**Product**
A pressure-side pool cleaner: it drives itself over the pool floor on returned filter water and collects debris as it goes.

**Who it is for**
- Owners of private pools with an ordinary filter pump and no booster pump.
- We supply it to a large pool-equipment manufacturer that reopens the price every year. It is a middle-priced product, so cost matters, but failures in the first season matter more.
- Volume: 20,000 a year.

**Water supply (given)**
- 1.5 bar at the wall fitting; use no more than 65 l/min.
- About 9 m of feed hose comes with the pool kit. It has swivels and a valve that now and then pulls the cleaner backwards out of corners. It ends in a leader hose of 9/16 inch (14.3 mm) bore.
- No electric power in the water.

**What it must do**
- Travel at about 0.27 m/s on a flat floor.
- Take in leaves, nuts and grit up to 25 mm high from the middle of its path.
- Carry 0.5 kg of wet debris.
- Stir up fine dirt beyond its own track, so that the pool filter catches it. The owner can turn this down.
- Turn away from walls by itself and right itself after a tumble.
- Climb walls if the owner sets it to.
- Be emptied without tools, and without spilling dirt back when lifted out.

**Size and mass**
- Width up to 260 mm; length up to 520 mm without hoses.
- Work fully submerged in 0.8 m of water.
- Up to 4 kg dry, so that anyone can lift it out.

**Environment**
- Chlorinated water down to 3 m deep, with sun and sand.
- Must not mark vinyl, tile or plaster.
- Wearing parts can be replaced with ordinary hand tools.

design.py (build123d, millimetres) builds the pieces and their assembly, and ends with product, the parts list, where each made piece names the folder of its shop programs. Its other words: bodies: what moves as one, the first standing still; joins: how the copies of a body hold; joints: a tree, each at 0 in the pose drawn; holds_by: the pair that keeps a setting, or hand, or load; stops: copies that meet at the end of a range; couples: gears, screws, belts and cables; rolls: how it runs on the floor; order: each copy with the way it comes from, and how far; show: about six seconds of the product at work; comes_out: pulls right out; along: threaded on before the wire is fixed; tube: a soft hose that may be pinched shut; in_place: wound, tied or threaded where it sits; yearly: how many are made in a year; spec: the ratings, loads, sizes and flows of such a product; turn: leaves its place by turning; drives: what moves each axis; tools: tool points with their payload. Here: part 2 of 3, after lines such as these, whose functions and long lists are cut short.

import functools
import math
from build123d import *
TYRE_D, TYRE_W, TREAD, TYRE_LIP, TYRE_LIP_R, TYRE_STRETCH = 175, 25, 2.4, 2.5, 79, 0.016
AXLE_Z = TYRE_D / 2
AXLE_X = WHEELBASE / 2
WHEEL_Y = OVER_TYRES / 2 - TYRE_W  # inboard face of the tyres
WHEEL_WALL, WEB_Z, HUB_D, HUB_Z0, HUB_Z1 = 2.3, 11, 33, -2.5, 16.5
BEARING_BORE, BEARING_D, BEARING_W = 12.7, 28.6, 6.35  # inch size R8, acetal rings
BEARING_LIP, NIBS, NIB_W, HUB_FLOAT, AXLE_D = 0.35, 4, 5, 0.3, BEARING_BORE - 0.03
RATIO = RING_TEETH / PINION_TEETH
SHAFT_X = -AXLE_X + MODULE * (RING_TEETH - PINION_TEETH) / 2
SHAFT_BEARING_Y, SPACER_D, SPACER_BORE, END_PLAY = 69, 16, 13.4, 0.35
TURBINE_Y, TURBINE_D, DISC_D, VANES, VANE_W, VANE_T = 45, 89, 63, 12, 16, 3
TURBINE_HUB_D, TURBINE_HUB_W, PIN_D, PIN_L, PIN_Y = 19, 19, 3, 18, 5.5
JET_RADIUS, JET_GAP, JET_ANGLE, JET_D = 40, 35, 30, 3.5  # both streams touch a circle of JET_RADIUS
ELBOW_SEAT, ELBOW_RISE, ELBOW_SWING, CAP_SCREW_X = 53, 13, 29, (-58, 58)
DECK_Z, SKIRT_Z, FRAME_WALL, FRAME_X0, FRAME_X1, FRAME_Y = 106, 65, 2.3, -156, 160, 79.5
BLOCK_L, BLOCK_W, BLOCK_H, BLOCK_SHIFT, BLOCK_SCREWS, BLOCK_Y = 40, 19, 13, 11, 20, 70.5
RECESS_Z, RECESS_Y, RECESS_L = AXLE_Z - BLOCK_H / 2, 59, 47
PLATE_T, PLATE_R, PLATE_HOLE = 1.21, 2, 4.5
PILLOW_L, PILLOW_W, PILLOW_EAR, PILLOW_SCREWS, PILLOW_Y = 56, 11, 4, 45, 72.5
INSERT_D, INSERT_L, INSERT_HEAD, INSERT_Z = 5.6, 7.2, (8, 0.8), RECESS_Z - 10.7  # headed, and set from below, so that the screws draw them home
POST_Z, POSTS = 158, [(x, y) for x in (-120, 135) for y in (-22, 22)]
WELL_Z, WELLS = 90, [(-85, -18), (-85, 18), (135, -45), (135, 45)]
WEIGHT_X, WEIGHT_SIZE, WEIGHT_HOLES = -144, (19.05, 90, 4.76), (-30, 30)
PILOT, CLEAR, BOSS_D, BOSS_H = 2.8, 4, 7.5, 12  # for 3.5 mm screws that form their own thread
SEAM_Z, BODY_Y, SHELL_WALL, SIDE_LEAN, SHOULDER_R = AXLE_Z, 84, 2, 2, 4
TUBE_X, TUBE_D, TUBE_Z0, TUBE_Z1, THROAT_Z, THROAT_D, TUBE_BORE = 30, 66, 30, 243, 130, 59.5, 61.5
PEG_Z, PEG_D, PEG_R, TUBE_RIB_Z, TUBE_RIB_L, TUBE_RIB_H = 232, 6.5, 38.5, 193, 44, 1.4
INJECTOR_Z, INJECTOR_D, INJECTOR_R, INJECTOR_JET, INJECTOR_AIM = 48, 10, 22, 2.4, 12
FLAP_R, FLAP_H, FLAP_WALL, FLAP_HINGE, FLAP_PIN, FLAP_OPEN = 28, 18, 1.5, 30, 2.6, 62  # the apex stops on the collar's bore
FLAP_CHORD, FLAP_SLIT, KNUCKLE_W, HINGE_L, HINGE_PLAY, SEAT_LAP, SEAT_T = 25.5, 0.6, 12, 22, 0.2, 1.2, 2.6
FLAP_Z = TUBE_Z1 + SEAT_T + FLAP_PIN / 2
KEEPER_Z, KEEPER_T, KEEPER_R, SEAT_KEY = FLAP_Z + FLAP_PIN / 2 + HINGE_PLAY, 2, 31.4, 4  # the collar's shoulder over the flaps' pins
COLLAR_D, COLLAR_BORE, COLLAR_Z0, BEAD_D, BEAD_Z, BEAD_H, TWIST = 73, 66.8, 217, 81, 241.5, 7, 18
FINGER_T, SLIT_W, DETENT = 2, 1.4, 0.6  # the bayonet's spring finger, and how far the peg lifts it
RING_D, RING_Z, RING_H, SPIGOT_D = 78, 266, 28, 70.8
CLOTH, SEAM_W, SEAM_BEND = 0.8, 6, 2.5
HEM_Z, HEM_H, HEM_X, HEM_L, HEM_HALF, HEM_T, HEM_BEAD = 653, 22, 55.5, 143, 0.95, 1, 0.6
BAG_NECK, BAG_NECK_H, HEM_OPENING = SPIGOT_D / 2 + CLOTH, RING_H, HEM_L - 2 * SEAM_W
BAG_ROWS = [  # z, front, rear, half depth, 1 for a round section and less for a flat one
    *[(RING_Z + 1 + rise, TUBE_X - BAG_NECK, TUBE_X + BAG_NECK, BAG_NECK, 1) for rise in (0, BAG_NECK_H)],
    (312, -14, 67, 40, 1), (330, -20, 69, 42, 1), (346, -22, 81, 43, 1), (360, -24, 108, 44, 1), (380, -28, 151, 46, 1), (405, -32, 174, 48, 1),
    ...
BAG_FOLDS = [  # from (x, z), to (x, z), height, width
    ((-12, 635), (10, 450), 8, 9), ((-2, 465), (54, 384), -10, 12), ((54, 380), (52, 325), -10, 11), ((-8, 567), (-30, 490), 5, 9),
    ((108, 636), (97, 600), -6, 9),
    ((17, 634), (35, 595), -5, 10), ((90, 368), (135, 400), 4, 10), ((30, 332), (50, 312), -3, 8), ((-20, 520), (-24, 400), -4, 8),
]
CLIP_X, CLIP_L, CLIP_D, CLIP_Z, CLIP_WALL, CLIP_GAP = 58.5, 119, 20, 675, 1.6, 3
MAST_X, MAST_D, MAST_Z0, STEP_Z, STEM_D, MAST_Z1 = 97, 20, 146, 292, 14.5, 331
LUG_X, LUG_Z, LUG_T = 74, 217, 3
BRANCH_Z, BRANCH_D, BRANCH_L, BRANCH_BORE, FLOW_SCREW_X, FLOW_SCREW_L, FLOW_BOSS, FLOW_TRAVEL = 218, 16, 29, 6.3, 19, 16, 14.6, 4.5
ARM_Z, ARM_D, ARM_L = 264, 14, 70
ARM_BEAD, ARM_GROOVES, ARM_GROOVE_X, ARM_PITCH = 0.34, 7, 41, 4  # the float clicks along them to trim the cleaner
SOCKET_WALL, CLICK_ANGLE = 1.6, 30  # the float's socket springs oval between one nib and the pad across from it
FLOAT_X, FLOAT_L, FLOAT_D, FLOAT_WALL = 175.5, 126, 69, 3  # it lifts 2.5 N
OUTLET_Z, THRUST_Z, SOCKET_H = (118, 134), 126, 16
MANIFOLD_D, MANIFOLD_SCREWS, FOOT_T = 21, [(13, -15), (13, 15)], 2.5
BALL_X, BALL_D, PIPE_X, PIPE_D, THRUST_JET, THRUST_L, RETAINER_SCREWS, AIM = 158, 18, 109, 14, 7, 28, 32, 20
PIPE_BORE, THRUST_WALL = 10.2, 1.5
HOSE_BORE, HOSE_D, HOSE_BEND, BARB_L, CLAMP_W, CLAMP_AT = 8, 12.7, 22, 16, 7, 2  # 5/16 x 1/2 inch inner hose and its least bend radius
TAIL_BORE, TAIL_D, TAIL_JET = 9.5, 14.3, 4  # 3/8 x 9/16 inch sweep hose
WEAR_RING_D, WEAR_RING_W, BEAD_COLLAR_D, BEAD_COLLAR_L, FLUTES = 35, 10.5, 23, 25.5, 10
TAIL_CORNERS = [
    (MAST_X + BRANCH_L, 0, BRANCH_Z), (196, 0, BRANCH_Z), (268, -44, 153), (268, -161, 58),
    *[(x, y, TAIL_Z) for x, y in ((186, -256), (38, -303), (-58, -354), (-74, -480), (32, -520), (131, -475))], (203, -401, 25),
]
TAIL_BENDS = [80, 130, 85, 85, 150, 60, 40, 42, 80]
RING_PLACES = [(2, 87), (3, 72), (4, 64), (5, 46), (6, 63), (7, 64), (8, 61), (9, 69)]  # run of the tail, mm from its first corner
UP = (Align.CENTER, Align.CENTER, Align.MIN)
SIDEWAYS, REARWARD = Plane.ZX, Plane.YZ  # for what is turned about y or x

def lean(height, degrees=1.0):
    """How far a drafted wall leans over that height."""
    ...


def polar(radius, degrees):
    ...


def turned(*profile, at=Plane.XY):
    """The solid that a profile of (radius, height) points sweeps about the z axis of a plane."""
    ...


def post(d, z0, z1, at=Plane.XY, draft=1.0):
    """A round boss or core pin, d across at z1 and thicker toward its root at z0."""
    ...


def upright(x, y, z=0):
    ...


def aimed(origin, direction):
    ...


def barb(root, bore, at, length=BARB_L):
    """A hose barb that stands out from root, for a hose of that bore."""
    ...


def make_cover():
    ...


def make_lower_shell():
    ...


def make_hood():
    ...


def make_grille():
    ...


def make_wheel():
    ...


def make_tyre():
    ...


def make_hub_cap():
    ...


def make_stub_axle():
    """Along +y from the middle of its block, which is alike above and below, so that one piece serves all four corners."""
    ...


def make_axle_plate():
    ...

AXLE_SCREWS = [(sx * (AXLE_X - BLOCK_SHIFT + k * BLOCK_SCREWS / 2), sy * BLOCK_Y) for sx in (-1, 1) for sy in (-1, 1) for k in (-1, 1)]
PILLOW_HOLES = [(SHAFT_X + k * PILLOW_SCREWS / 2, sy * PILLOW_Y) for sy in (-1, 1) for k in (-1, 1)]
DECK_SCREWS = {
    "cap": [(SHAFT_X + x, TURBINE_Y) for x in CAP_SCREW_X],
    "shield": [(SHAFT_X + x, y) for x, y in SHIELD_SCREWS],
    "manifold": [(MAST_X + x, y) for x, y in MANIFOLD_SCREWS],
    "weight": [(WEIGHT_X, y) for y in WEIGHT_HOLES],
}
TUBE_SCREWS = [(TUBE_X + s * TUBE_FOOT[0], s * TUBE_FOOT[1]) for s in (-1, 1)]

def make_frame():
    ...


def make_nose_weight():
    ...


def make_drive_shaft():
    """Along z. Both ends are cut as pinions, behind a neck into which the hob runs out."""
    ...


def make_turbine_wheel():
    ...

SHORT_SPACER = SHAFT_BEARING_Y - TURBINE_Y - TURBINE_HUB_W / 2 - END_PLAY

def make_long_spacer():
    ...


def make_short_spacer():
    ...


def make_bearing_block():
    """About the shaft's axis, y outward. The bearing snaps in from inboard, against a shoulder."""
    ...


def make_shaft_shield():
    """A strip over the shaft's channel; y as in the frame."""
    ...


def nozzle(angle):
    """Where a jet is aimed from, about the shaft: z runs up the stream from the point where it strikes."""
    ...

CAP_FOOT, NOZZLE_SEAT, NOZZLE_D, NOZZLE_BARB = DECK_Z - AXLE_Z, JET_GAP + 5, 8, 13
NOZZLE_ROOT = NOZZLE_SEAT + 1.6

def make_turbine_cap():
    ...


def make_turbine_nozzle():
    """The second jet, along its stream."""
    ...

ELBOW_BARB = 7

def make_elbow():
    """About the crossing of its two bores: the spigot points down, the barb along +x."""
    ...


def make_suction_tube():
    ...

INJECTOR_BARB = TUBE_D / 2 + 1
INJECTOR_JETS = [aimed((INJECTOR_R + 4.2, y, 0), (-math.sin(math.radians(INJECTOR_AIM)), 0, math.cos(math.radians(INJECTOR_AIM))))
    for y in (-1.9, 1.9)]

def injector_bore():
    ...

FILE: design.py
def injector_blank():
    """About the tube's axis, pointing in from +x. Its pad lies against the bore and keeps the two jets upright."""
    outward = REARWARD
    seat = TUBE_BORE / 2 - (TUBE_BORE - THROAT_D) / 2 * (INJECTOR_Z - TUBE_Z0 - 1) / (THROAT_Z - TUBE_Z0 - 1)
    with BuildPart() as injector:
        with BuildSketch():
            Circle(seat - 0.02)
            Circle(seat - 2.8, mode=Mode.SUBTRACT)
            Rectangle(seat + 1, 22, align=(Align.MIN, Align.CENTER), mode=Mode.INTERSECT)
        extrude(amount=7.5, taper=0.6)
        mirror(about=Plane.XY)
        add([turned((0, INJECTOR_R), (3.5, INJECTOR_R + 0.1), (INJECTOR_D / 2, INJECTOR_R + 1.6), (INJECTOR_D / 2, INJECTOR_BARB - 0.3),
            (0, INJECTOR_BARB), at=outward), barb(INJECTOR_BARB, HOSE_BORE, outward)])
        add(injector_bore(), mode=Mode.SUBTRACT)
    return injector.part


def make_injector():
    with BuildPart() as injector:
        add(injector_blank())
        add([post(INJECTOR_JET, 0, 8, jet, 0) for jet in INJECTOR_JETS], mode=Mode.SUBTRACT)
    return injector.part


def flap_plan(grow=0.0):
    """The outline of both flaps: a circle with a flat at each hinge."""
    with BuildSketch() as plan:
        Circle(FLAP_R + grow)
        Rectangle(2 * (FLAP_CHORD + grow), TUBE_D + 4, mode=Mode.INTERSECT)
    return plan.sketch


def flap_cone(inset=0.0):
    with BuildPart() as cone:
        add(turned((0, -FLAP_PIN / 2), (FLAP_R - 1.4 * inset, -FLAP_PIN / 2), (FLAP_R - 1.4 * inset, -0.3 * inset),
            (4 - 0.4 * inset, FLAP_H - inset), (0, FLAP_H - inset)))
        split(bisect_by=aimed((FLAP_CHORD - inset, 0, 0), (1, 0, lean(1))), keep=Keep.BOTTOM)
    return cone.part


def make_debris_flap():
    """Half of a cone about the tube's axis, with z = 0 at its hinge."""
    with BuildPart() as flap:
        add(flap_cone())
        with Locations((FLAP_HINGE, 0)):
            Cylinder(FLAP_PIN / 2, HINGE_L, rotation=(90, 0, 0))
            Box(FLAP_HINGE - FLAP_CHORD + 0.5, KNUCKLE_W, FLAP_PIN, align=(Align.MAX, Align.CENTER, Align.CENTER))
        add(flap_cone(FLAP_WALL), mode=Mode.SUBTRACT)
        split(bisect_by=Plane.YZ.offset(FLAP_SLIT / 2), keep=Keep.TOP)
    return flap.part


def make_flap_seat():
    """The ring in the bag's collar on which both flaps shut. The collar's bore and shoulder close the pockets of their pins."""
    r, height = COLLAR_BORE / 2 - 0.1, KEEPER_Z - TUBE_Z1
    with BuildPart() as seat:
        add(turned((0, 0), (r, 0), (r - lean(height - 0.4, 0.7), height - 0.4), (r - 0.5, height), (0, height)))
        with BuildSketch(Plane.XY.offset(SEAT_T)):
            Circle(KEEPER_R)
            Rectangle(2 * (FLAP_CHORD + 0.8), COLLAR_D, mode=Mode.INTERSECT)
            Rectangle(2 * FLAP_HINGE, KNUCKLE_W + 2 * HINGE_PLAY)
            with PolarLocations(FLAP_HINGE - FLAP_PIN / 2 - HINGE_PLAY, 2):
                Rectangle(3 * FLAP_PIN, HINGE_L + 4 * HINGE_PLAY, align=(Align.MIN, Align.CENTER))
        extrude(amount=height, mode=Mode.SUBTRACT)
        extrude(flap_plan(-SEAT_LAP), amount=height, mode=Mode.SUBTRACT)
        extrude(flap_plan(TUBE_BORE / 2 - FLAP_R), amount=SEAT_T - 0.8, taper=65, mode=Mode.SUBTRACT)  # leads the debris in
        with BuildSketch(Plane.XY.offset(height)):  # two keys clock it in the collar's shoulder
            with PolarLocations(KEEPER_R + 0.65, 2, start_angle=90):
                Rectangle(1.2, SEAT_KEY)
        extrude(amount=KEEPER_T - 0.4, taper=3)
    return seat.part


def mast_bores():
    """The cores from the foot, from the stem, down the tail branch and into the float arm."""
    return [post(11.6, MAST_Z0, STEP_Z - 4, draft=0.5), post(10, MAST_Z1, STEP_Z - 4, draft=0.5),
            post(BRANCH_BORE - 0.3, BRANCH_L + BARB_L, 3, aimed((0, 0, BRANCH_Z), (1, 0, 0)), 0.5),
            post(7.8, ARM_L, MAST_D / 2 - 2, aimed((0, 0, ARM_Z), (1, 0, 0)), 0.5)]


MAST_SEAL_Z = MAST_Z0 + 6


def click(radius, at, depth):
    """Profile points of a groove in the float's arm, or of the nib that lies in it; both flanks are ramps."""
    return [(radius, at - 1.2), (radius - depth, at - 0.4), (radius - depth, at + 0.4), (radius, at + 1.2)]


def feed_mast_blank():
    r, stem, arm = MAST_D / 2, STEM_D / 2, ARM_D / 2
    with BuildPart() as mast:
        add(turned((0, MAST_Z0), (r - 0.7, MAST_Z0), (r, MAST_Z0 + 1.2), (r, MAST_SEAL_Z - 1.5), (r - 1.5, MAST_SEAL_Z - 1.3),
            (r - 1.5, MAST_SEAL_Z + 1.3), (r, MAST_SEAL_Z + 1.5),  # O-ring groove
                   (r, STEP_Z - 1), (stem + 1, STEP_Z + 0.5), (stem + 0.8, STEP_Z + 17), (stem - 0.3, STEP_Z + 18), (stem - 0.3, MAST_Z1 - 8),
                   (stem + 0.5, MAST_Z1 - 7.5), (stem + 0.5, MAST_Z1 - 4), (stem - 0.6, MAST_Z1), (0, MAST_Z1)))  # stem for a leader hose of 9/16 inch bore
        branch = aimed((0, 0, BRANCH_Z), (1, 0, 0))
        add([turned((0, 0), (BRANCH_D / 2, 0), (BRANCH_D / 2, BRANCH_L - 0.3), (0, BRANCH_L), at=branch), barb(BRANCH_L, TAIL_BORE, branch)])
        grooves = [point for k in range(ARM_GROOVES) for point in click(arm, ARM_GROOVE_X + k * ARM_PITCH, ARM_BEAD + 0.1)]
        add(turned((0, 0), (arm + 0.8, 0), (arm + 0.8, r), (arm, r + 4), *grooves, (arm, ARM_L - 1), (arm - 0.6, ARM_L), (0, ARM_L),
            at=aimed((0, 0, ARM_Z), (1, 0, 0))))
        with BuildSketch(Plane.XZ) as lug:
            Polygon((LUG_X - MAST_X - 6, LUG_Z - 8), (-r + 1, LUG_Z - 14), (-r + 1, LUG_Z + 12), (LUG_X - MAST_X - 6, LUG_Z + 12), align=None)
            fillet(lug.vertices().group_by(Axis.X)[0], 3)
        extrude(amount=-LUG_T)
        lug_hole, flow_hole = aimed((LUG_X - MAST_X, 0, LUG_Z), (0, 1, 0)), aimed((FLOW_SCREW_X, 0, BRANCH_Z), (0, 1, 0))
        add([post(BOSS_D, 0, 11, lug_hole), post(12.5, 0, FLOW_BOSS, flow_hole)])
        add([*mast_bores(), post(PILOT, 0, 11, lug_hole, 0), post(4.6, FLOW_BOSS, 0, flow_hole, 0.5)], mode=Mode.SUBTRACT)
    return mast.part


def make_feed_mast():
    with BuildPart() as mast:
        add(feed_mast_blank())
        add(post(6, 0, FLOW_BOSS, aimed((FLOW_SCREW_X, 0, BRANCH_Z), (0, 1, 0)), 0), mode=Mode.SUBTRACT)  # M6 for the flow screw
    return mast.part


MANIFOLD_BARB = MANIFOLD_D / 2 + 1.5
OUTLETS = [aimed((0, 0, z), (0, way, 0)) for way in (-1, 1) for z in OUTLET_Z]
THRUST_LINE = aimed((0, 0, THRUST_Z), (1, 0, 0))


def manifold_bore():
    top, seat = MAST_Z0 + SOCKET_H, MAST_D / 2 + 0.1
    return turned((0, DECK_Z + FOOT_T), (7.6, DECK_Z + FOOT_T), (8, MAST_Z0), (seat, MAST_Z0), (seat + 0.14, top - 1), (seat + 0.8, top), (0, top))


def outlet_bores():
    return [post(5.2, MANIFOLD_BARB + BARB_L, 6, outlet, 0.6) for outlet in OUTLETS]


def manifold_foot():
    """A plate with draft toward both mould halves, FOOT_T thick under the screws."""
    x, y = MANIFOLD_SCREWS[-1]
    with BuildPart() as foot:
        with BuildSketch(Plane.XY.offset(DECK_Z)) as outline:
            Polygon((-MANIFOLD_D / 2 - 1, -8), (0, -y - 5.5), (x + 5.5, -y - 5), (x + 5.5, y + 5), (0, y + 5.5), (-MANIFOLD_D / 2 - 1, 8), align=None)
            fillet(outline.vertices().filter_by(lambda v: abs(v.X) > 1), 4)
            with Locations(*MANIFOLD_SCREWS):
                Circle(CLEAR / 2, mode=Mode.SUBTRACT)
        extrude(amount=2 * FOOT_T)
        with BuildSketch(Plane.XZ):
            Polygon((-30, DECK_Z), (30, DECK_Z), *[(u, DECK_Z + FOOT_T + lean(x - abs(u), 0.6)) for u in (30, 0, -30)], align=None)
        extrude(amount=30, both=True, mode=Mode.INTERSECT)
    return foot.part


def make_manifold():
    """The mast's foot: four hose barbs and a socket for the thrust pipe."""
    r, top, stop = MANIFOLD_D / 2, MAST_Z0 + SOCKET_H, PIPE_X - MAST_X
    with BuildPart() as manifold:
        add(turned((0, DECK_Z + 1), (r, DECK_Z + 1), (r, MAST_Z0 - 4), (r + 2, MAST_Z0 - 1), (r + 2, top), (0, top)))
        add(manifold_foot())
        add(turned((1.6, DECK_Z), (3, DECK_Z), (3, DECK_Z - 1.7), (2.6, DECK_Z - 2.2), (1.7, DECK_Z - 2.2)))  # pilot
        for outlet in OUTLETS:
            add([turned((0, 0), (5.5, 0), (5.5, MANIFOLD_BARB - 0.2), (0, MANIFOLD_BARB), at=outlet), barb(MANIFOLD_BARB, HOSE_BORE, outlet)])
        add(post(PIPE_D + 4, 0, stop + 9, THRUST_LINE))
        add([manifold_bore(), *outlet_bores(), post(PIPE_D + 0.1, stop + 9, stop, THRUST_LINE, 0.5), post(PIPE_BORE, stop, 5, THRUST_LINE)],
            mode=Mode.SUBTRACT)
    return manifold.part


BALL_SEAL, PIPE_FACE = 4.9, 1  # the O-ring's plane ahead of the ball's centre, the flange's face behind it
RETAINER_EARS = [upright(0, way * RETAINER_SCREWS / 2) for way in (-1, 1)]


def retainer_outline():
    with BuildSketch() as outline:
        Circle(BALL_D / 2 + 3.5)
        SlotCenterToCenter(RETAINER_SCREWS, 9, rotation=90)
    return outline.sketch


def make_thrust_pipe():
    """About the ball's centre, z rearward."""
    start, r, cup = PIPE_X - BALL_X, PIPE_D / 2, BALL_D / 2 + 0.3
    with BuildPart() as pipe:
        add(turned((0, start), (r - 0.4, start), (r, start + 0.5), (r + 0.45, -12), (cup + 2, -BALL_SEAL - 2.5), (cup + 2.2, PIPE_FACE),
            (0, PIPE_FACE)))
        extrude(retainer_outline().moved(Pos(0, 0, PIPE_FACE)), amount=-FOOT_T)
        add([post(BOSS_D - 0.5, PIPE_FACE, PIPE_FACE - 11, ear) for ear in RETAINER_EARS])
        add(turned((0, start), (PIPE_BORE / 2, start), (PIPE_BORE / 2 + 0.6, -11), (6.6, -7.5), (7, -BALL_SEAL - 0.9), (cup, -BALL_SEAL - 0.9),
            (cup + 0.1, PIPE_FACE), (0, PIPE_FACE)), mode=Mode.SUBTRACT)
        add([post(PILOT - 0.1, PIPE_FACE, PIPE_FACE - 11, ear, 0.6) for ear in RETAINER_EARS], mode=Mode.SUBTRACT)
    return pipe.part


def make_thrust_jet():
    with BuildPart() as jet:
        Sphere(BALL_D / 2)
        add(post(THRUST_JET + 2 * THRUST_WALL, 0, THRUST_L))
        add(turned((0, -10), (5.1, -10), (4.9, -1), (THRUST_JET / 2 + 0.3, 7), (THRUST_JET / 2, THRUST_L), (0, THRUST_L)), mode=Mode.SUBTRACT)
    return jet.part


RETAINER_T, STOP_R, STOP_Z = 3.5, 7.9, 6  # its collar stops the jet before the ball's mouth reaches the O-ring


def make_jet_retainer():
    with BuildPart() as retainer:
        extrude(retainer_outline().moved(Pos(0, 0, PIPE_FACE)), amount=RETAINER_T, taper=1)
        add(post(2 * STOP_R + 4.6, PIPE_FACE, STOP_Z))
        Sphere(BALL_D / 2 + 0.07, mode=Mode.SUBTRACT)
        add(post(2 * STOP_R, 0, STOP_Z), mode=Mode.SUBTRACT)
        with GridLocations(1, RETAINER_SCREWS, 1, 2):
            Cylinder(CLEAR / 2, 30, mode=Mode.SUBTRACT)
    return retainer.part


# The four inner hoses
TURBINE_AT = Pos(SHAFT_X, TURBINE_Y, AXLE_Z)
NOZZLE_AT = TURBINE_AT * nozzle(JET_ANGLE).location
ELBOW_AT = TURBINE_AT * Pos(-JET_RADIUS, 0, ELBOW_SEAT + ELBOW_RISE) * Rot(0, 0, ELBOW_SWING)


def make_elbow_hose():
    start, corner = [(ELBOW_AT * Pos(d, 0, 0)).position for d in (ELBOW_BARB, 38)]
    return hose([start, corner, (MAST_X, corner.Y, OUTLET_Z[0]), (MAST_X, MANIFOLD_BARB, OUTLET_Z[0])], [40, 30], HOSE_D, HOSE_BORE)


def make_nozzle_hose():
    start, corner = [(NOZZLE_AT * Pos(0, 0, d)).position for d in (NOZZLE_ROOT, NOZZLE_ROOT + NOZZLE_BARB + 16)]
    return hose([start, corner, (MAST_X, 50, OUTLET_Z[1]), (MAST_X, MANIFOLD_BARB, OUTLET_Z[1])], HOSE_BEND, HOSE_D, HOSE_BORE)


def make_front_injector_hose():
    y, z = -49, OUTLET_Z[1]
    corners = [(MAST_X, -MANIFOLD_BARB, z), (MAST_X, y, z), (-10, y, z), (-10, y, INJECTOR_Z), (-56, y, INJECTOR_Z), (-56, 0, INJECTOR_Z),
        (TUBE_X - INJECTOR_BARB, 0, INJECTOR_Z)]
    return hose(corners, HOSE_BEND, HOSE_D, HOSE_BORE)


def make_rear_injector_hose():
    y, z = -49, OUTLET_Z[0]
    corners = [(MAST_X, -MANIFOLD_BARB, z), (MAST_X, y, z), (106, y, INJECTOR_Z), (106, 0, INJECTOR_Z), (TUBE_X + INJECTOR_BARB, 0, INJECTOR_Z)]
    return hose(corners, HOSE_BEND, HOSE_D, HOSE_BORE)


# ---------------------------------------------------------------- bag


def bag_row(u):
    """The row at u, counted in rows, on curves that never overshoot the given ones."""
    k = min(int(u), len(BAG_ROWS) - 2)
    t, row = u - k, []
    for before, a, b, after in zip(*[BAG_ROWS[min(max(k + i, 0), len(BAG_ROWS) - 1)] for i in (-1, 0, 1, 2)]):
        p, q = [2 * m * n / (m + n) if m * n > 0 else 0
            for m, n in ((a - before or (b - a) * (k == 0), b - a), (b - a, after - b or (b - a) * (k == len(BAG_ROWS) - 2)))]
        row.append(a + (b - a) * t * t * (3 - 2 * t) + p * t * (1 - t) ** 2 - q * t * t * (1 - t))
    return row


def fold_height(x, z):
    total = 0
    for (x0, z0), (x1, z1), height, width in BAG_FOLDS:
        t = min(max(((x - x0) * (x1 - x0) + (z - z0) * (z1 - z0)) / math.dist((x0, z0), (x1, z1)) ** 2, 0), 1)
        total += height * math.sin(math.pi * (0.1 + 0.8 * t)) * math.exp(-(math.dist((x, z), (x0 + (x1 - x0) * t, z0 + (z1 - z0) * t)) / width) ** 2)
    return total


def bag_levels():
    """The rows above the neck at finer steps, each with the factors by which its slope widens a layer in front, at the rear and at the side."""
    rows = [bag_row(k / 4) for k in range(4 * len(BAG_ROWS) - 3)]
    for k in range(4, len(rows)):
        low, high = rows[k - 1], rows[min(k + 1, len(rows) - 1)]
        yield rows[k], [math.hypot(1, (high[i] - low[i]) / (high[0] - low[0])) for i in (1, 2, 3)]


def bag_arch(row, factors, inset):
    """A level line round the near half of the filled bag, inset from its outside, and the two points at which it would meet the seam."""
    (z, front, rear, depth, roundness), (in_front, in_rear, in_side) = row, [inset * factor for factor in factors]
    count, seam_y, points = 56, CLOTH - inset, []
    foot = seam_y / max(depth, BAG_NECK)
    start = math.degrees(math.asin(foot))
    for i in (0, *range(2, count - 1), count):
        c, s = polar(1, start + (180 - 2 * start) * i / count)
        x = (front + rear) / 2 - (rear - front) / 2 * c
        swell = ((s - foot) / (1 - foot)) ** roundness if 0 < i < count else 0
        height = depth - in_side - seam_y + fold_height(x, z) * min(depth / 30, 1)
        points.append(Vector(x + c * (in_front if c > 0 else in_rear), -seam_y - height * swell, z))
    return points[0], Edge.make_spline(points[1:-1], parameters=list(range(count - 3))), points[-1]


def bag_face(row, factors, inset, allowance=SEAM_W):
    """One face of a panel at that level: seam allowance, bend, arch, bend, seam allowance."""
    front, arch, rear = bag_arch(row, factors, inset)
    ahead, behind = Vector(-factors[0], 0, 0), Vector(factors[1], 0, 0)
    a, b = front + ahead * SEAM_BEND, rear + behind * SEAM_BEND
    return [Edge.make_line(front + ahead * (allowance + inset), a), Edge.make_bezier(a, front, arch @ 0), arch, Edge.make_bezier(arch @ 1, rear, b),
        Edge.make_line(b, rear + behind * (allowance + inset))]


def neck_face(inset):
    """One face of a panel where it lies round the collar."""
    front, arch, rear = bag_arch(*next(bag_levels()), inset)
    return [Edge.make_line((front.X, 0, front.Z), arch @ 0), arch, Edge.make_line(arch @ 1, (rear.X, 0, rear.Z))]


def cloth_section(out, inner):
    return Wire([*out, Edge.make_line(out[-1] @ 1, inner[-1] @ 1), *inner[::-1], Edge.make_line(inner[0] @ 0, out[0] @ 0)])


def make_left_bag_panel():
    with BuildPart() as panel:
        add(Solid.make_loft([cloth_section(bag_face(*level, 0), bag_face(*level, CLOTH)) for level in bag_levels()]))
        extrude(Face(cloth_section(neck_face(0), neck_face(CLOTH))), amount=BAG_NECK_H, dir=(0, 0, -1))
    return panel.part


def make_right_bag_panel():
    with BuildPart() as panel:
        add(mirror(make_left_bag_panel(), Plane.XZ, mode=Mode.PRIVATE))
    return panel.part


def hem_section():
    """A flat flag with a bead along its upper edge; x runs outward from the cloth, y up from the flag's middle."""
    top = HEM_H / 2
    return [(0, -top), (HEM_T, -top), (HEM_T, 3.5), (HEM_T + HEM_BEAD, 4.5), (HEM_T + HEM_BEAD, top - 2), (HEM_T - 0.2, top), (0, top)]


def make_hem_strip():
    with BuildPart() as strip:
        with BuildSketch(Plane.YZ):
            Polygon(*hem_section(), align=None)
        extrude(amount=HEM_L / 2, both=True)
    return strip.part


def clip_section():
    """A round spring back with two jaws and flared lips."""
    r, jaw = CLIP_D / 2, CLIP_GAP / 2
    with BuildSketch() as section:
        Circle(r)
        Polygon((jaw + CLIP_WALL, -r + 2), (jaw + CLIP_WALL, -r - 0.6), (8, -r - 3.2), (7.2, -r - 4.6), (-7.2, -r - 4.6), (-8, -r - 3.2),
            (-jaw - CLIP_WALL, -r - 0.6), (-jaw - CLIP_WALL, -r + 2), align=None)
        Circle(r - CLIP_WALL, mode=Mode.SUBTRACT)
        Polygon((jaw, 0), (jaw, -r - 1.5), (7.2, -r - 4.6), (-7.2, -r - 4.6), (-jaw, -r - 1.5), (-jaw, 0), align=None, mode=Mode.SUBTRACT)
    return section.sketch


def make_bag_clip():
    with BuildPart() as clip:
        extrude(Plane.YZ * clip_section(), amount=CLIP_L / 2, both=True)
    return clip.part


def bayonet_slots():
    """The slot that takes the peg: a solid hook below it, and above it the spring finger with the detent.
    On the side toward -y, and turned to the other."""
    r, entry = PEG_D / 2 + 0.2, (COLLAR_D / 2 - 1) * math.sin(math.radians(TWIST))
    over = r + FINGER_T + SLIT_W / 2
    with BuildPart() as slots:
        with BuildSketch(Plane.XZ.offset(25).shift_origin((0, -25, PEG_Z))):
            with Locations((entry / 2, 0)):
                SlotCenterToCenter(entry, 2 * r)
            SlotCenterPoint((entry + 0.4, -12), (entry + 0.4, -1.3), 2 * r + 2)
            with Locations((3.8, PEG_D / 2 - DETENT + 1.3)):
                Circle(1.3, mode=Mode.SUBTRACT)
            for a, b in (((0.6, r - 1), (0.6, over)), ((0.6, over), (entry + 3.5, over)), ((-2, 0), (-10, -4.5))):
                SlotCenterPoint((Vector(a) + Vector(b)) / 2, b, SLIT_W)
            SlotArc(Edge.make_three_point_arc((entry + 3.5, -1.2), (entry + 7.5, -1.2), (entry + 9.5, 3)), SLIT_W)
        extrude(amount=16)
        add(slots.part.rotate(Axis.Z, 180))
    return slots.part


def make_bag_collar():
    r, bore, top = COLLAR_D / 2, COLLAR_BORE / 2, RING_Z + RING_H - 3
    with BuildSketch() as ribs:
        with GridLocations(0.72 * r, 1, 3, 1):
            Rectangle(2.4, 3 * r)
        Rectangle(3 * r, 2.4)
    with BuildPart() as collar:
        with BuildSketch(Plane.XZ):
            Polygon((bore + lean(TUBE_Z1 - COLLAR_Z0, 0.7), COLLAR_Z0), (r - 0.2, COLLAR_Z0), (r, BEAD_Z), (r, BEAD_Z + BEAD_H), (r - 0.2, RING_Z),
                (SPIGOT_D / 2, RING_Z), (SPIGOT_D / 2 - 0.2, top - 0.6), (SPIGOT_D / 2 - 0.6, top), (bore + 0.4, top), (bore, KEEPER_Z + KEEPER_T),
                (0, KEEPER_Z + KEEPER_T), (0, KEEPER_Z), (bore - lean(KEEPER_Z - TUBE_Z1, 0.7), KEEPER_Z), align=None)
            with BuildLine():
                bead = Spline((r, BEAD_Z), (BEAD_D / 2, BEAD_Z + BEAD_H / 2), (r, BEAD_Z + BEAD_H))
                Line(bead @ 1, bead @ 0)
            make_face()
        revolve(axis=Axis.Z)
        with BuildSketch(Plane.XY.offset(BEAD_Z + BEAD_H - 1.5)):  # eight grip ribs, drawn the way the mould opens
            Circle(r + 1.5)
            Circle(r - 1, mode=Mode.SUBTRACT)
            add(ribs.sketch, mode=Mode.INTERSECT)
        extrude(amount=RING_Z - BEAD_Z - BEAD_H + 1.5)
        with BuildSketch(Plane.XY.offset(KEEPER_Z)):  # the shoulder covers the flaps' pins, and lets their knuckles by
            Circle(KEEPER_R)
            Rectangle(2 * (FLAP_HINGE - FLAP_PIN / 2 - 0.5), COLLAR_D, mode=Mode.INTERSECT)
            Rectangle(2 * (FLAP_HINGE + FLAP_PIN), KNUCKLE_W + 1)
            Rectangle(SEAT_KEY + HINGE_PLAY, 2 * (KEEPER_R + 1.5))
        extrude(amount=KEEPER_T, mode=Mode.SUBTRACT)
        add(skirt_notches(), mode=Mode.SUBTRACT)
        add(bayonet_slots(), mode=Mode.SUBTRACT)
    return collar.part


def skirt_notches():
    """The collar's skirt is cut away in front and behind, where it swings over the lug."""
    top, tab = PEG_Z + 6.5, PEG_Z - 1
    with BuildPart() as notches:
        with BuildSketch(Plane.YZ) as outline:
            Polygon((-27, COLLAR_Z0 - 1), (27, COLLAR_Z0 - 1), (26, top), (4.5, top), (4, tab), (-4, tab), (-4.5, top), (-26, top), align=None)
            fillet(outline.vertices().filter_by(lambda v: v.Y > COLLAR_Z0), 1.5)
        extrude(amount=60, both=True)
    return notches.part


def make_bag_ring():
    r, bore = RING_D / 2, BAG_NECK - 0.3
    with BuildPart() as ring:
        add(turned((bore + 0.9, 0), (r, 0), (r - 0.25, RING_H - 0.5), (r - 0.7, RING_H), (bore + 0.3, RING_H), (bore, RING_H - 0.6),
            (bore + 0.25, 1)))
    return ring.part


# ---------------------------------------------------------------- float and tail


def egg(inset, way):
    """Half of the float's body, from its girth toward +z or -z."""
    r, length = FLOAT_D / 2 - inset, FLOAT_L / 2 - inset
    with BuildPart() as half:
        with BuildSketch(Plane.XZ):
            with BuildLine():
                Bezier((r, 0), (r - 0.5, way * 0.6 * length), (0.68 * r, way * length), (0, way * length))
                Polyline((0, way * length), (0, 0), (r, 0))
            make_face()
        revolve(axis=Axis.Z)
    return half.part


ARM_SOCKET = MAST_X + ARM_L - FLOAT_X  # where the arm ends in the float
FLOAT_LAND = FLOAT_D / 2 - FLOAT_WALL / 2


def make_float_front():
    r, nose, bead = ARM_D / 2, -FLOAT_L / 2, MAST_X + ARM_GROOVE_X - FLOAT_X
    with BuildPart() as half:
        add(egg(0, -1))
        socket = turned((0, nose), (r + SOCKET_WALL + 0.5, nose), (r + SOCKET_WALL, ARM_SOCKET + 2), (0, ARM_SOCKET + 2))
        add(egg(FLOAT_WALL, -1).cut(socket), mode=Mode.SUBTRACT)
        add(turned((FLOAT_LAND - FLOAT_WALL / 2 + 0.05, 0), (FLOAT_LAND, 0), (FLOAT_LAND - 0.05, 2.5), (FLOAT_LAND - FLOAT_WALL / 2 + 0.15, 2.5)))  # weld tongue
        add(turned((FLOAT_D / 2 - 0.5, 0), (FLOAT_D / 2 + 1, 0), (FLOAT_D / 2 + 1, -1.5)), mode=Mode.SUBTRACT)  # seam
        add(turned((0, nose - 1), (r + 0.5, nose - 1), (r + 0.03, ARM_SOCKET), (0, ARM_SOCKET)), mode=Mode.SUBTRACT)  # blind socket
        nib = click(r + 0.3, bead, ARM_BEAD + 0.3)
        pad = [(r + 0.3, bead - 4), (r + 0.03, bead - 3), (r + 0.03, bead + 3), (r + 0.3, bead + 4)]  # it rides on the arm's crests
        for angle, profile in ((0, nib), (180, pad)):
            with BuildSketch(Plane.XZ.rotated((0, 0, angle - CLICK_ANGLE / 2))):
                Polygon((r + 1, profile[0][1]), *profile, (r + 1, profile[-1][1]), align=None)
            revolve(axis=Axis.Z, revolution_arc=CLICK_ANGLE)
    return half.part


def make_float_rear():
    with BuildPart() as half:
        add(egg(0, 1))
        add([egg(FLOAT_WALL, 1), post(2 * FLOAT_LAND - 0.15, 0, 2.7, draft=2)], mode=Mode.SUBTRACT)
    return half.part


def hose(corners, bends, outside, bore):
    with BuildPart() as tube:
        with BuildLine() as path:
            FilletPolyline(*corners, radius=bends)
        with BuildSketch(aimed(corners[0], Vector(corners[1]) - Vector(corners[0]))):
            Circle(outside / 2)
            Circle(bore / 2, mode=Mode.SUBTRACT)
        sweep(path=path.wire())
    return tube.part


def make_tail_hose():
    return hose(TAIL_CORNERS, TAIL_BENDS, TAIL_D, TAIL_BORE)


def on_tail(run, distance, way=1):
    a, b = Vector(TAIL_CORNERS[run]), Vector(TAIL_CORNERS[run + 1])
    along = (b - a).normalized()
    return aimed(a + along * distance, along * way).location


def make_wear_ring():
    r, w, bore = WEAR_RING_D / 2, WEAR_RING_W / 2, TAIL_D / 2 + 0.3
    with BuildPart() as ring:
        with BuildSketch(Plane.XZ) as section:
            Polygon((bore, 0), (bore + 0.1, 2), (11, 2), (11.5, w), (r - 0.1, w), (r, 0), (r - 0.1, -w), (11.5, -w), (11, -2), (bore + 0.1, -2),
                align=None)
            fillet(section.vertices().filter_by(lambda v: v.X > 12 and abs(v.Y) > 1), 4.5)
        revolve(axis=Axis.Z)
    return ring.part


def make_ring_collar():
    r, bore, barrel = BEAD_COLLAR_D / 2, TAIL_D / 2 - 0.35, 17
    with BuildPart() as collar:
        add(turned((r - 2.4, 0), (r, 0), (r - 0.2, barrel), (bore + 1.7, BEAD_COLLAR_L), (bore + 0.5, BEAD_COLLAR_L), (bore, BEAD_COLLAR_L - 0.5),
            (bore, BEAD_COLLAR_L - 6), (bore + 1.7, BEAD_COLLAR_L - 9)))
        with PolarLocations(r + 2.3, FLUTES):
            with Locations((0, 0, 1.5)):
                Cone(2.7, 3, BEAD_COLLAR_L, align=UP, mode=Mode.SUBTRACT)
    return collar.part


def tail_tip_bore():
    return turned((0, -2), (TAIL_JET / 2, -2), (3, 2), (3.2, BARB_L), (0, BARB_L))


def make_tail_tip():
    """The nozzle in the end of the tail; z runs into the hose."""
    with BuildPart() as tip:
        add(turned((0, -2), (TAIL_D / 2 - 0.5, -2), (TAIL_D / 2, -1.5), (TAIL_D / 2, 0), (0, 0)))
        add(barb(0, TAIL_BORE, Plane.XY))
        add(tail_tip_bore(), mode=Mode.SUBTRACT)
    return tip.part


# ---------------------------------------------------------------- bought parts


def pan_screw(d, length, head_d, head_h, point):
    """A pan head with a cross recess; the shank points to -z."""
    with BuildPart() as screw:
        add(turned((0, -length), (d / 2 - min(point, 0.4 * d), -length), (d / 2, point - length), (d / 2, 0), (head_d / 2, 0),
            (head_d / 2, 0.5 * head_h), (0.32 * head_d, head_h), (0, head_h)))
        with BuildSketch(Plane.XY.offset(head_h)):
            Rectangle(0.55 * head_d, 0.12 * head_d)
            Rectangle(0.12 * head_d, 0.55 * head_d)
        extrude(amount=-0.6 * head_h, mode=Mode.SUBTRACT)
    return screw.part


def ring(outside, bore, height, align=UP):
    with BuildPart() as part:
        Cylinder(outside / 2, height, align=align)
        Cylinder(bore / 2, height, align=align, mode=Mode.SUBTRACT)
    return part.part

def headed_insert():
    """z = 0 under its head. Its knurl is left out"""
    r, (head_d, head_h) = INSERT_D / 2, INSERT_HEAD
    return turned((2, -head_h), (head_d / 2, -head_h), (head_d / 2, 0), (r, 0), (r, INSERT_L - 0.4), (r - 0.3, INSERT_L), (2, INSERT_L))


def o_ring(bore, cord):
    with BuildPart() as part:
        Torus((bore + cord) / 2, cord / 2)
    return part.part


def hose_clamp(hose_d, band, width, ear):
    """A band about z, drawn a little into its hose, with its ear or ratchet toward +x."""
    with BuildPart() as clamp:
        with BuildSketch():
            Circle(hose_d / 2 + band)
            with Locations((hose_d / 2, 0)):
                RectangleRounded(2 * ear, 1.3 * ear, ear / 4)
            Circle(hose_d / 2 - 0.15, mode=Mode.SUBTRACT)
        extrude(amount=width)
    return clamp.part


def cross_pin():
    """A spring pin as fitted; it is 3.4 across when free, and its slit is left out"""
    r = PIN_D / 2 + 0.03
    return turned((0.9, 0), (r - 0.3, 0), (r, 0.5), (r, PIN_L - 0.5), (r - 0.3, PIN_L), (0.9, PIN_L))


# ---------------------------------------------------------------- places

CORNERS = {"front left": (-1, -1), "front right": (-1, 1), "rear left": (1, -1), "rear right": (1, 1)}
WHEELS = [Plane((sx * AXLE_X, sy * WHEEL_Y, AXLE_Z), x_dir=(1, 0, 0), z_dir=(0, sy, 0)).location for sx, sy in CORNERS.values()]
AXLES = [Plane((sx * AXLE_X, sy * BLOCK_Y, AXLE_Z), x_dir=(-sx, 0, 0), z_dir=(0, 0, -sx * sy)).location for sx, sy in CORNERS.values()]
WHEEL_BEARINGS = [at * Pos(0, 0, z) for at in WHEELS for z in (HUB_Z0, HUB_Z1 - BEARING_W)]
SHAFT_AT = Plane((SHAFT_X, 0, AXLE_Z), x_dir=(1, 0, 0), z_dir=(0, 1, 0)).location
SHAFT_BEARINGS = [SHAFT_AT * Pos(0, 0, z) for z in (-SHAFT_BEARING_Y - BEARING_W, SHAFT_BEARING_Y)]
TUBE_AT, MAST_AT, OVER = Pos(TUBE_X, 0, 0), Pos(MAST_X, 0, 0), Rot(180, 0, 0)
INJECTORS = [Pos(TUBE_X, 0, INJECTOR_Z) * Rot(0, 0, angle) for angle in (180, 0)]
FLAPS = {"flap": -1, "rear flap": 1}
BALL_AT = Pos(BALL_X, 0, THRUST_Z) * Rot(0, 90, 0)
FLOAT_AT = Pos(FLOAT_X, 0, ARM_Z) * Rot(0, 90, 0)
FLOW_AT = Pos(MAST_X + FLOW_SCREW_X, 0, BRANCH_Z) * Rot(-90, 0, 0)
CLAMPS = [*[MAST_AT * Plane(outlet.origin, x_dir=(-1, 0, 0), z_dir=outlet.z_dir).offset(MANIFOLD_BARB + CLAMP_AT).location for outlet in OUTLETS],
    ELBOW_AT * Pos(ELBOW_BARB + CLAMP_AT, 0, 0) * Rot(0, 90, 0), *[at * Pos(INJECTOR_BARB + CLAMP_AT, 0, 0) * Rot(0, 90, 0) for at in INJECTORS],
    NOZZLE_AT * Pos(0, 0, NOZZLE_ROOT + 0.4)]
BLOCK_TOP, RING_GAP, WASHER_T, RACE_D = AXLE_Z + BLOCK_H / 2, WEAR_RING_W / 2 + 0.3, 1.6, 18.4
TAIL_END = math.dist(*TAIL_CORNERS[-2:])

if __name__ == "__main__":
    wheel, tyre, hub_cap, stub_axle, axle_plate = make_wheel(), make_tyre(), make_hub_cap(), make_stub_axle(), make_axle_plate()
    bearing_block, injector, hem_strip, wear_ring, ring_collar = make_bearing_block(), make_injector(), make_hem_strip(), make_wear_ring(), make_ring_collar()
    flap = make_debris_flap()
    # The bearings' balls and cages are left out
    inner_ring, outer_ring = ring(RACE_D, BEARING_BORE, BEARING_W), ring(BEARING_D, RACE_D + 0.1, BEARING_W)
    screw, tube_screw = pan_screw(3.5, 13, 6.6, 2.9, 2.8), pan_screw(3.5, 22, 6.6, 2.9, 2.8)
    axle_screw, hub_screw, flow_screw = pan_screw(4, 25, 8, 3.1, 0.45), pan_screw(6.3, 19, 12, 5.2, 5), pan_screw(6, FLOW_SCREW_L, 12, 4.6, 0.6)
    insert, washer, clamp = headed_insert(), ring(18, 6.4, WASHER_T), hose_clamp(HOSE_D, 0.6, CLAMP_W, 3)
    assembly = Compound(children=[
        make_frame(),  # Frame-1
        make_lower_shell(),  # Lower shell-1
        make_cover(),  # Cover-1
        make_hood(),  # Hood-1
        make_grille(),  # Grille-1
        Pos(WEIGHT_X, 0, DECK_Z) * make_nose_weight(),  # Nose weight-1
        *[at * wheel for at in WHEELS],  # Wheel
        *[at * tyre for at in WHEELS],  # Tyre
        *[at * hub_cap for at in WHEELS],  # Hub cap
        *[at * stub_axle for at in AXLES],  # Stub axle
        *[Pos(sx * (AXLE_X - BLOCK_SHIFT), sy * BLOCK_Y, BLOCK_TOP) * axle_plate for sx, sy in CORNERS.values()],  # Axle plate
        *[Pos(x, y, INSERT_Z) * insert for x, y in AXLE_SCREWS],  # Insert
        *[Pos(x, y, BLOCK_TOP + PLATE_T) * axle_screw for x, y in AXLE_SCREWS],  # Axle screw
        *[at * inner_ring for at in WHEEL_BEARINGS],  # Wheel bearing inner ring
        *[at * outer_ring for at in WHEEL_BEARINGS],  # Wheel bearing outer ring
        *[at * Pos(0, 0, HUB_Z1 + HUB_FLOAT) * washer for at in WHEELS],  # Hub washer
        *[at * Pos(0, 0, HUB_Z1 + HUB_FLOAT + WASHER_T) * hub_screw for at in WHEELS],  # Hub screw
        SHAFT_AT * make_drive_shaft(),  # Drive shaft-1
        SHAFT_AT * Pos(0, 0, TURBINE_Y) * make_turbine_wheel(),  # Turbine wheel-1
        Pos(SHAFT_X - PIN_L / 2, TURBINE_Y - PIN_Y, AXLE_Z) * Rot(0, 90, 0) * cross_pin(),  # Turbine pin-1
        SHAFT_AT * Pos(0, 0, END_PLAY / 2 - SHAFT_BEARING_Y) * make_long_spacer(),  # Long spacer-1
        SHAFT_AT * Pos(0, 0, SHAFT_BEARING_Y - END_PLAY / 2 - SHORT_SPACER) * make_short_spacer(),  # Short spacer-1
        *[at * inner_ring for at in SHAFT_BEARINGS],  # Shaft bearing inner ring
        *[at * outer_ring for at in SHAFT_BEARINGS],  # Shaft bearing outer ring
        *[Pos(SHAFT_X, sy * PILLOW_Y, AXLE_Z) * Rot(0, 0, 90 - 90 * sy) * bearing_block for sy in (-1, 1)],  # Bearing block
        Pos(SHAFT_X, 0, DECK_Z) * make_shaft_shield(),  # Shaft shield-1
        TURBINE_AT * make_turbine_cap(),  # Turbine cap-1
        NOZZLE_AT * make_turbine_nozzle(),  # Turbine nozzle-1
        ELBOW_AT * make_elbow(),  # Elbow-1
        TUBE_AT * make_suction_tube(),  # Suction tube-1
        *[at * injector for at in INJECTORS],  # Injector
        *[Pos(TUBE_X, 0, FLAP_Z) * Rot(0, 0, 90 - 90 * way) * flap for way in FLAPS.values()],  # Debris flap
        Pos(TUBE_X, 0, TUBE_Z1) * make_flap_seat(),  # Flap seat-1
        MAST_AT * make_manifold(),  # Manifold-1
        MAST_AT * make_feed_mast(),  # Feed mast-1
        Pos(MAST_X, 0, MAST_SEAL_Z) * o_ring(17, 2),  # Mast O-ring-1
        FLOW_AT * Pos(0, 0, BRANCH_BORE / 2 + FLOW_SCREW_L) * flow_screw,  # Flow screw-1
        BALL_AT * make_thrust_pipe(),  # Thrust pipe-1
        BALL_AT * Pos(0, 0, -BALL_SEAL) * o_ring(14.5, 2),  # Jet O-ring-1
        BALL_AT * make_thrust_jet(),  # Thrust jet-1
        BALL_AT * make_jet_retainer(),  # Jet retainer-1
        make_elbow_hose(),  # Elbow hose-1
        make_nozzle_hose(),  # Nozzle hose-1
        make_front_injector_hose(),  # Front injector hose-1
        make_rear_injector_hose(),  # Rear injector hose-1
        *[at * clamp for at in CLAMPS],  # Hose clamp
        *[Pos(x, y, DECK_Z + WEIGHT_SIZE[2]) * screw for x, y in DECK_SCREWS["weight"]],  # Weight screw
        *[Pos(x, y, RECESS_Z + PILLOW_EAR) * screw for x, y in PILLOW_HOLES],  # Block screw
        *[Pos(x, y, DECK_Z + 2) * screw for x, y in DECK_SCREWS["shield"]],  # Shield screw
        *[Pos(x, y, DECK_Z + FOOT_T) * screw for x, y in DECK_SCREWS["cap"]],  # Cap screw
        *[Pos(x, y, DECK_Z + FOOT_T) * screw for x, y in DECK_SCREWS["manifold"]],  # Manifold screw
        *[Pos(x, y, DECK_Z - BOSS_H) * OVER * tube_screw for x, y in TUBE_SCREWS],  # Tube screw
        *[BALL_AT * Pos(0, s * RETAINER_SCREWS / 2, PIPE_FACE + RETAINER_T) * screw for s in (-1, 1)],  # Retainer screw
        *[Pos(x, y, POST_Z - FRAME_WALL) * OVER * screw for x, y in POSTS],  # Cover screw
        *[Pos(x, y, WELL_Z - SHELL_WALL) * OVER * screw for x, y in WELLS],  # Shell screw
        Pos(LUG_X, -LUG_T, LUG_Z) * Rot(90, 0, 0) * screw,  # Lug screw-1
        FLOAT_AT * make_float_front(),  # Float front-1
        FLOAT_AT * make_float_rear(),  # Float rear-1
        TUBE_AT * make_bag_collar(),  # Bag collar-1
        Pos(TUBE_X, 0, RING_Z) * make_bag_ring(),  # Bag ring-1
        make_left_bag_panel(),  # Left bag panel-1
        make_right_bag_panel(),  # Right bag panel-1
        *[Pos(HEM_X, sy * HEM_HALF, HEM_Z + HEM_H / 2) * Rot(0, 0, 90 - 90 * sy) * hem_strip for sy in (-1, 1)],  # Hem strip
        Pos(CLIP_X, 0, CLIP_Z) * make_bag_clip(),  # Bag clip-1
        make_tail_hose(),  # Tail hose-1
        Pos(MAST_X + BRANCH_L + 3, 0, BRANCH_Z) * Rot(-20, 0, 0) * Rot(0, 90, 0) * hose_clamp(TAIL_D, 2.6, 8, 9),  # Tail clamp-1
        *[on_tail(run, distance) * wear_ring for run, distance in RING_PLACES],  # Wear ring
        *[on_tail(run, distance + way * RING_GAP, way) * ring_collar for run, distance in RING_PLACES for way in (-1, 1)],  # Ring collar
        on_tail(len(TAIL_CORNERS) - 2, TAIL_END, -1) * make_tail_tip(),  # Tail tip-1
    ])


def copies(name, *numbers):
    return [f"{name}-{n}" for n in numbers]


def every(name, count):
    return copies(name, *range(1, count + 1))


def made(name, material, finish, **more):
    return {name: {"folder": name.lower().replace(" ", "_"), "material": material, "finish": finish, **more}}


def put(names, way=(0, 0, 1), travel=40):
    return {"put": names if isinstance(names, list) else [names], "from": list(way), "travel": travel}


def wheel_steps(n, out):
    """One wheel is built up aside, then goes on its axle."""
    bearing = lambda k: [f"Wheel bearing inner ring-{k}", f"Wheel bearing outer ring-{k}"]
    aside = [{"put": [f"Wheel-{n}"]}, put(bearing(2 * n - 1), (0, -out, 0), 15), put(bearing(2 * n), (0, out, 0), 20),
        {"put": [f"Tyre-{n}"], "in_place": "opened"}]
    return [{"group": f"wheel {n}", "steps": aside},
        *[put(name, (0, out, 0), 35) for name in (f"@wheel {n}", f"Hub washer-{n}", f"Hub screw-{n}", f"Hub cap-{n}")]]


LIGHT, GREY, DARK, MID, BLACK, CLOTH_GREY = "#8b8f8e plastic", "#6c726f plastic", "#454b4f plastic", "#5f6663 plastic", "#232426 plastic", "#85898d fabric"
BALL_BEARING = {"bought": "acetal ball bearing R8 12.7 x 28.6 x 6.35 with 316 balls", "material": "acetal (POM)", "finish": "white plastic"}
INNER_HOSE = {"bought": "soft PVC hose 8 x 12.7, 2.4 bar, cut to length", "material": "TPE", "finish": "#9aa3a8 plastic", "tube": HOSE_D}
STAINLESS = {"material": "stainless steel 316", "finish": "stainless steel"}
DOWNWARD, LEFT, RIGHT, AFT = (0, 0, -1), (0, -1, 0), (0, 1, 0), (1, 0, 0)
HOSE_CLAMPS = {"Rear injector hose-1": (1, 7), "Front injector hose-1": (2, 6), "Elbow hose-1": (3, 5), "Nozzle hose-1": (4, 8)}

product = {
    "name": "Pressure-side pool cleaner",
    "yearly": 20000,
    "pieces": {
        **made("Frame", "ABS", LIGHT), **made("Lower shell", "ASA", MID), **made("Cover", "PC", "smoked #555b5b plastic"),
        **made("Hood", "ASA", DARK),
        **made("Grille", "ASA", "#2e2f33 plastic"), **made("Nose weight", "brass C360", "brass"),
        **made("Wheel", "acetal (POM)", GREY), **made("Tyre", "TPU", "#838788 rubber"), **made("Hub cap", "ASA", GREY),  # all TPU is a polyether grade, for water
        **made("Stub axle", "acetal (POM)", "white plastic"), **made("Axle plate", "stainless steel 316", "stainless steel"),
        **made("Drive shaft", "stainless steel 316", "stainless steel"), **made("Turbine wheel", "acetal (POM)", "white plastic"),
        **made("Long spacer", "acetal (POM)", "white plastic"), **made("Short spacer", "acetal (POM)", "white plastic"),
        **made("Bearing block", "acetal (POM)", LIGHT), **made("Shaft shield", "ABS", LIGHT), **made("Turbine cap", "PVC", LIGHT),
        **made("Elbow", "PVC", LIGHT), **made("Turbine nozzle", "PVC", LIGHT),
        **made("Suction tube", "ASA", MID), **made("Injector", "ASA", "white plastic"), **made("Debris flap", "acetal (POM)", BLACK),
        **made("Flap seat", "ASA", BLACK),
        **made("Manifold", "PVC", MID), **made("Feed mast", "PVC", "#3f4543 plastic"),
        **made("Thrust pipe", "PVC", MID), **made("Thrust jet", "acetal (POM)", DARK), **made("Jet retainer", "PVC", MID),
        **made("Float front", "HDPE", MID), **made("Float rear", "HDPE", MID), **made("Bag collar", "ASA", GREY), **made("Bag ring", "ASA", GREY),
        **made("Left bag panel", "fabric", CLOTH_GREY), **made("Right bag panel", "fabric", CLOTH_GREY), **made("Hem strip", "TPU", "#3c4042 rubber"),
        **made("Bag clip", "PVC", BLACK, flexible=True),
        **made("Wear ring", "TPU", "#e4e3df plastic"), **made("Ring collar", "PVC", "#4b5459 plastic"), **made("Tail tip", "acetal (POM)", DARK),
        "Tail hose": {"bought": "soft PVC sweep hose 9.5 x 14.3, cut to length", "material": "TPE", "finish": "#5c666e plastic", "tube": TAIL_D},
        **{name: INNER_HOSE for name in ("Elbow hose", "Nozzle hose", "Front injector hose", "Rear injector hose")},
        "Tail clamp": {"bought": "nylon snap hose clip 14 to 15", "material": "PA6", "finish": BLACK},
        "Hose clamp": {"bought": "stainless ear hose clip 10.8 to 13.3, band 7 x 0.6", **STAINLESS},
        **{f"{place} bearing {part} ring": BALL_BEARING for place in ("Wheel", "Shaft") for part in ("inner", "outer")},
        "Insert": {"bought": "knurled heat-set insert M4 x 8 with head 8 x 0.8, for a 5.6 hole", "material": "brass C360", "finish": "brass",
            "threads": [{"male": False, "d": 4, "pitch": 0.7, "from": [0, 0, -INSERT_HEAD[1]], "to": [0, 0, INSERT_L]}]},
        "Axle screw": {"bought": "ISO7045 M4x25", **STAINLESS},
        "Flow screw": {"bought": "stainless pan screw M6 x 16 with all-round nylon patch, which locks and seals its thread", **STAINLESS,
            "threads": [{"male": True, "d": 6, "pitch": 1, "from": [0, 0, 0], "to": [0, 0, -FLOW_SCREW_L]}]},
        "Hub screw": {"bought": "TAPPING 6.3x19", **STAINLESS},
        "Tube screw": {"bought": "TAPPING 3.5x22", **STAINLESS},
        **{f"{place} screw": {"bought": "TAPPING 3.5x13", **STAINLESS}
            for place in ("Weight", "Block", "Shield", "Cap", "Manifold", "Retainer", "Cover", "Shell", "Lug")},
        "Hub washer": {"bought": "nylon washer DIN 9021 6.4 x 18 x 1.6", "material": "PA6", "finish": "white plastic"},
        "Turbine pin": {"bought": "stainless spring pin ISO 8752 3 x 18", **STAINLESS},
        **{name: {"bought": f"ORING {size}", "material": "rubber EPDM"} for name, size in (("Mast O-ring", "17x2"), ("Jet O-ring", "14.5x2"))},
    },
    "bodies": {
        "chassis": ["Frame-1"],
        "turbine": ["Drive shaft-1", "Turbine wheel-1", "Turbine pin-1", "Long spacer-1", "Short spacer-1", *every("Shaft bearing inner ring", 2)],
        **{f"{corner} wheel": [f"Wheel-{n}", f"Tyre-{n}", f"Hub cap-{n}", *copies("Wheel bearing outer ring", 2 * n - 1, 2 * n)]
            for n, corner in enumerate(CORNERS, 1)},
        **{name: [f"Debris flap-{k}"] for k, name in enumerate(FLAPS, 1)},
        "thrust jet": ["Thrust jet-1"],
        "flow screw": ["Flow screw-1"],
    },
    "joins": [
        *[[name, "Frame-1", "press"] for name in every("Insert", 8)],  # knurled and melted in
        *[[f"Wheel bearing outer ring-{k}", f"Wheel-{(k + 1) // 2}", "press"] for k in range(1, 9)],
        *[[f"Shaft bearing outer ring-{k}", f"Bearing block-{k}", "snap"] for k in (1, 2)],
        # A push fit that needs no grip: the spacers and the bearings' balls keep these rings in place
        *[[f"Shaft bearing inner ring-{k}", "Drive shaft-1", "press"] for k in (1, 2)],
        *[[f"Tyre-{n}", f"Wheel-{n}", "press"] for n in range(1, 5)],  # stretched on, with a lip down each side of the rim
        *[[f"Hub cap-{n}", f"Wheel-{n}", "snap"] for n in range(1, 5)],
        ["Turbine pin-1", "Drive shaft-1", "press"], ["Turbine pin-1", "Turbine wheel-1", "press"],
        ["Grille-1", "Hood-1", "glue"], ["Elbow-1", "Turbine cap-1", "glue"], ["Turbine nozzle-1", "Turbine cap-1", "glue"],
        ["Thrust pipe-1", "Manifold-1", "glue"],
        *[[name, "Suction tube-1", "glue"] for name in every("Injector", 2)],
        *[[hose_name, "Manifold-1", "press"] for hose_name in HOSE_CLAMPS],  # every hose end is pushed over a barb
        ["Elbow hose-1", "Elbow-1", "press"], ["Nozzle hose-1", "Turbine nozzle-1", "press"], ["Front injector hose-1", "Injector-1", "press"],
        ["Rear injector hose-1", "Injector-2", "press"],
        *[[f"Hose clamp-{k}", hose_name, "clamp"] for hose_name, numbers in HOSE_CLAMPS.items() for k in numbers],
        ["Float rear-1", "Float front-1", "weld"], ["Float front-1", "Feed mast-1", "snap"],
        ["Bag collar-1", "Suction tube-1", "snap"],  # a bayonet with a sprung detent
        ["Left bag panel-1", "Right bag panel-1", "sew"],
        *[join for k, panel in enumerate(("Left bag panel-1", "Right bag panel-1"), 1)
            for join in ([f"Hem strip-{k}", panel, "sew"], ["Bag clip-1", f"Hem strip-{k}", "snap"], [panel, "Bag collar-1", "glue"])],
        ["Bag ring-1", "Bag collar-1", "weld"], ["Flap seat-1", "Bag collar-1", "glue"],
        ["Tail hose-1", "Feed mast-1", "press"], ["Tail clamp-1", "Tail hose-1", "clamp"], ["Tail tip-1", "Tail hose-1", "press"],
        *[[name, "Tail hose-1", "press"] for name in every("Ring collar", 2 * len(RING_PLACES))],
    ],
    "joints": [
        {"name": "turbine", "type": "hinge", "on": "chassis", "moves": "turbine", "at": [SHAFT_X, 0, AXLE_Z], "axis": [0, -1, 0]},
        *[{"name": f"{corner} wheel", "type": "hinge", "on": "chassis", "moves": f"{corner} wheel",
            "at": [sx * AXLE_X, sy * (WHEEL_Y + TYRE_W / 2), AXLE_Z], "axis": [0, -1, 0]} for corner, (sx, sy) in CORNERS.items()],
        *[{"name": name, "type": "hinge", "on": "chassis", "moves": name, "at": [TUBE_X + way * FLAP_HINGE, 0, FLAP_Z], "axis": [0, way, 0],
            "range": [0, FLAP_OPEN], "holds_by": "load"} for name, way in FLAPS.items()],  # the flow lifts them, their weight shuts them
        {"name": "thrust jet", "type": "ball", "on": "chassis", "moves": "thrust jet", "at": [BALL_X, 0, THRUST_Z], "axis": [1, 0, 0],
            "range": [-AIM, AIM], "holds_by": ["Jet O-ring-1", "Thrust jet-1"]},
        # The flow screw is held by its nylon patch, which binds in the mast's thread and is not drawn
        {"name": "tail flow", "type": "screw", "on": "chassis", "moves": "flow screw", "at": [MAST_X + FLOW_SCREW_X, 0, BRANCH_Z],
            "axis": [0, -1, 0], "pitch": 1, "range": [-360 * (FLOW_BOSS - BRANCH_BORE / 2 + 0.5), 360 * FLOW_TRAVEL], "comes_out": True,
            "holds_by": ["Feed mast-1", "Flow screw-1"]},
    ],
    "stops": [*[{"joint": name, "at": angle, "between": [f"Debris flap-{k}", stop]} for k, name in enumerate(FLAPS, 1)
            for angle, stop in ((0, "Flap seat-1"), (FLAP_OPEN, "Bag collar-1"))],
        {"joint": "tail flow", "at": 360 * FLOW_TRAVEL, "between": ["Flow screw-1", "Feed mast-1"]}],
    "couples": [{"follows": f"{corner} wheel", "drive": "turbine", "ratio": 1 / RATIO, "between": [f"Wheel-{n}", "Drive shaft-1"]}
        for n, corner in ((1, "front left"), (2, "front right"))],
    # No electrics. The filter pump gives 1.5 bar at the wall, where a relief valve trims the flow to about 56 l/min and so sets the wheels' speed.
    # Behind 9 m of 1 inch feed hose, its reversing valve, a short leader and the mast, 0.9 bar is left in the manifold.
    # The model ends at the mast's stem: the feed hose, with its swivels and its valves, is left out
    # The mast feeds the tail (4 mm tip; the flow screw takes it down to 60%) and the manifold.
    # The manifold feeds two turbine jets (3.5 mm), two injectors (2 x 2.4 mm each) and the thrust jet (7 mm, 5.4 N).
    # The turbine exhausts into the flooded body. It stalls at 0.09 N m, gives 0.06 at 230 rpm, and runs light at 420 or a little more,
    # which is 30 rpm or 0.27 m/s at the tyres. Its spare torque lifts the wheels over steps and drains.
    "drives": [{"joint": "turbine", "by": ["Turbine cap-1", "Turbine wheel-1"], "rated": 0.06, "peak": 0.09, "speed": 30 * RATIO * 6}],
    "tools": [{"on": "Suction tube-1", "at": [TUBE_X, 0, TUBE_Z0], "payload_kg": 0.5}],  # the mouth; the debris itself lies in the bag
    "rolls": {"along": [-1, 0, 0], "wheels": [[f"{corner} wheel", f"Tyre-{n}"] for n, corner in enumerate(CORNERS, 1)],
        "driven_by": "front left wheel"},
    "order": [
        {"put": ["Frame-1"]}, put(every("Insert", 8), DOWNWARD), put("Nose weight-1"), put(every("Weight screw", 2)),
        *[{"group": f"block {k}", "steps": [{"put": [f"Bearing block-{k}"]},
            put([f"Shaft bearing inner ring-{k}", f"Shaft bearing outer ring-{k}"], way, 15)]} for k, way in ((1, RIGHT), (2, LEFT))],
        {"group": "rotor", "steps": [{"put": ["Drive shaft-1"]}, put("Turbine wheel-1", RIGHT, 70), put("Turbine pin-1", AFT, 60),
            put("Long spacer-1", LEFT, 140), put("Short spacer-1", RIGHT, 50), put("@block 1", LEFT), put("@block 2", RIGHT)]},
        put("@rotor", travel=120), put(every("Block screw", 4)), put("Shaft shield-1"), put(every("Shield screw", 2)),
        put("Turbine cap-1"), put(every("Cap screw", 2)), put("Elbow-1"), put("Turbine nozzle-1", nozzle(JET_ANGLE).z_dir, 15),
        put(every("Stub axle", 4)), put(every("Axle plate", 4)), put(every("Axle screw", 8)),
        {"group": "throat", "steps": [{"put": ["Suction tube-1"]},
            *[{"put": [f"Injector-{k}"], "path": [[way * 24, 0, 0], [0, 0, -40]]} for k, way in ((1, 1), (2, -1))]]},
        put("@throat", travel=150), put(every("Tube screw", 2), DOWNWARD, 100),
        put("Manifold-1"), put(every("Manifold screw", 2), travel=70),
        {"group": "jet", "steps": [{"put": ["Thrust pipe-1"]},
            *[put(name, AFT) for name in ("Jet O-ring-1", "Thrust jet-1", "Jet retainer-1", every("Retainer screw", 2))]]},
        put("@jet", AFT, 70),
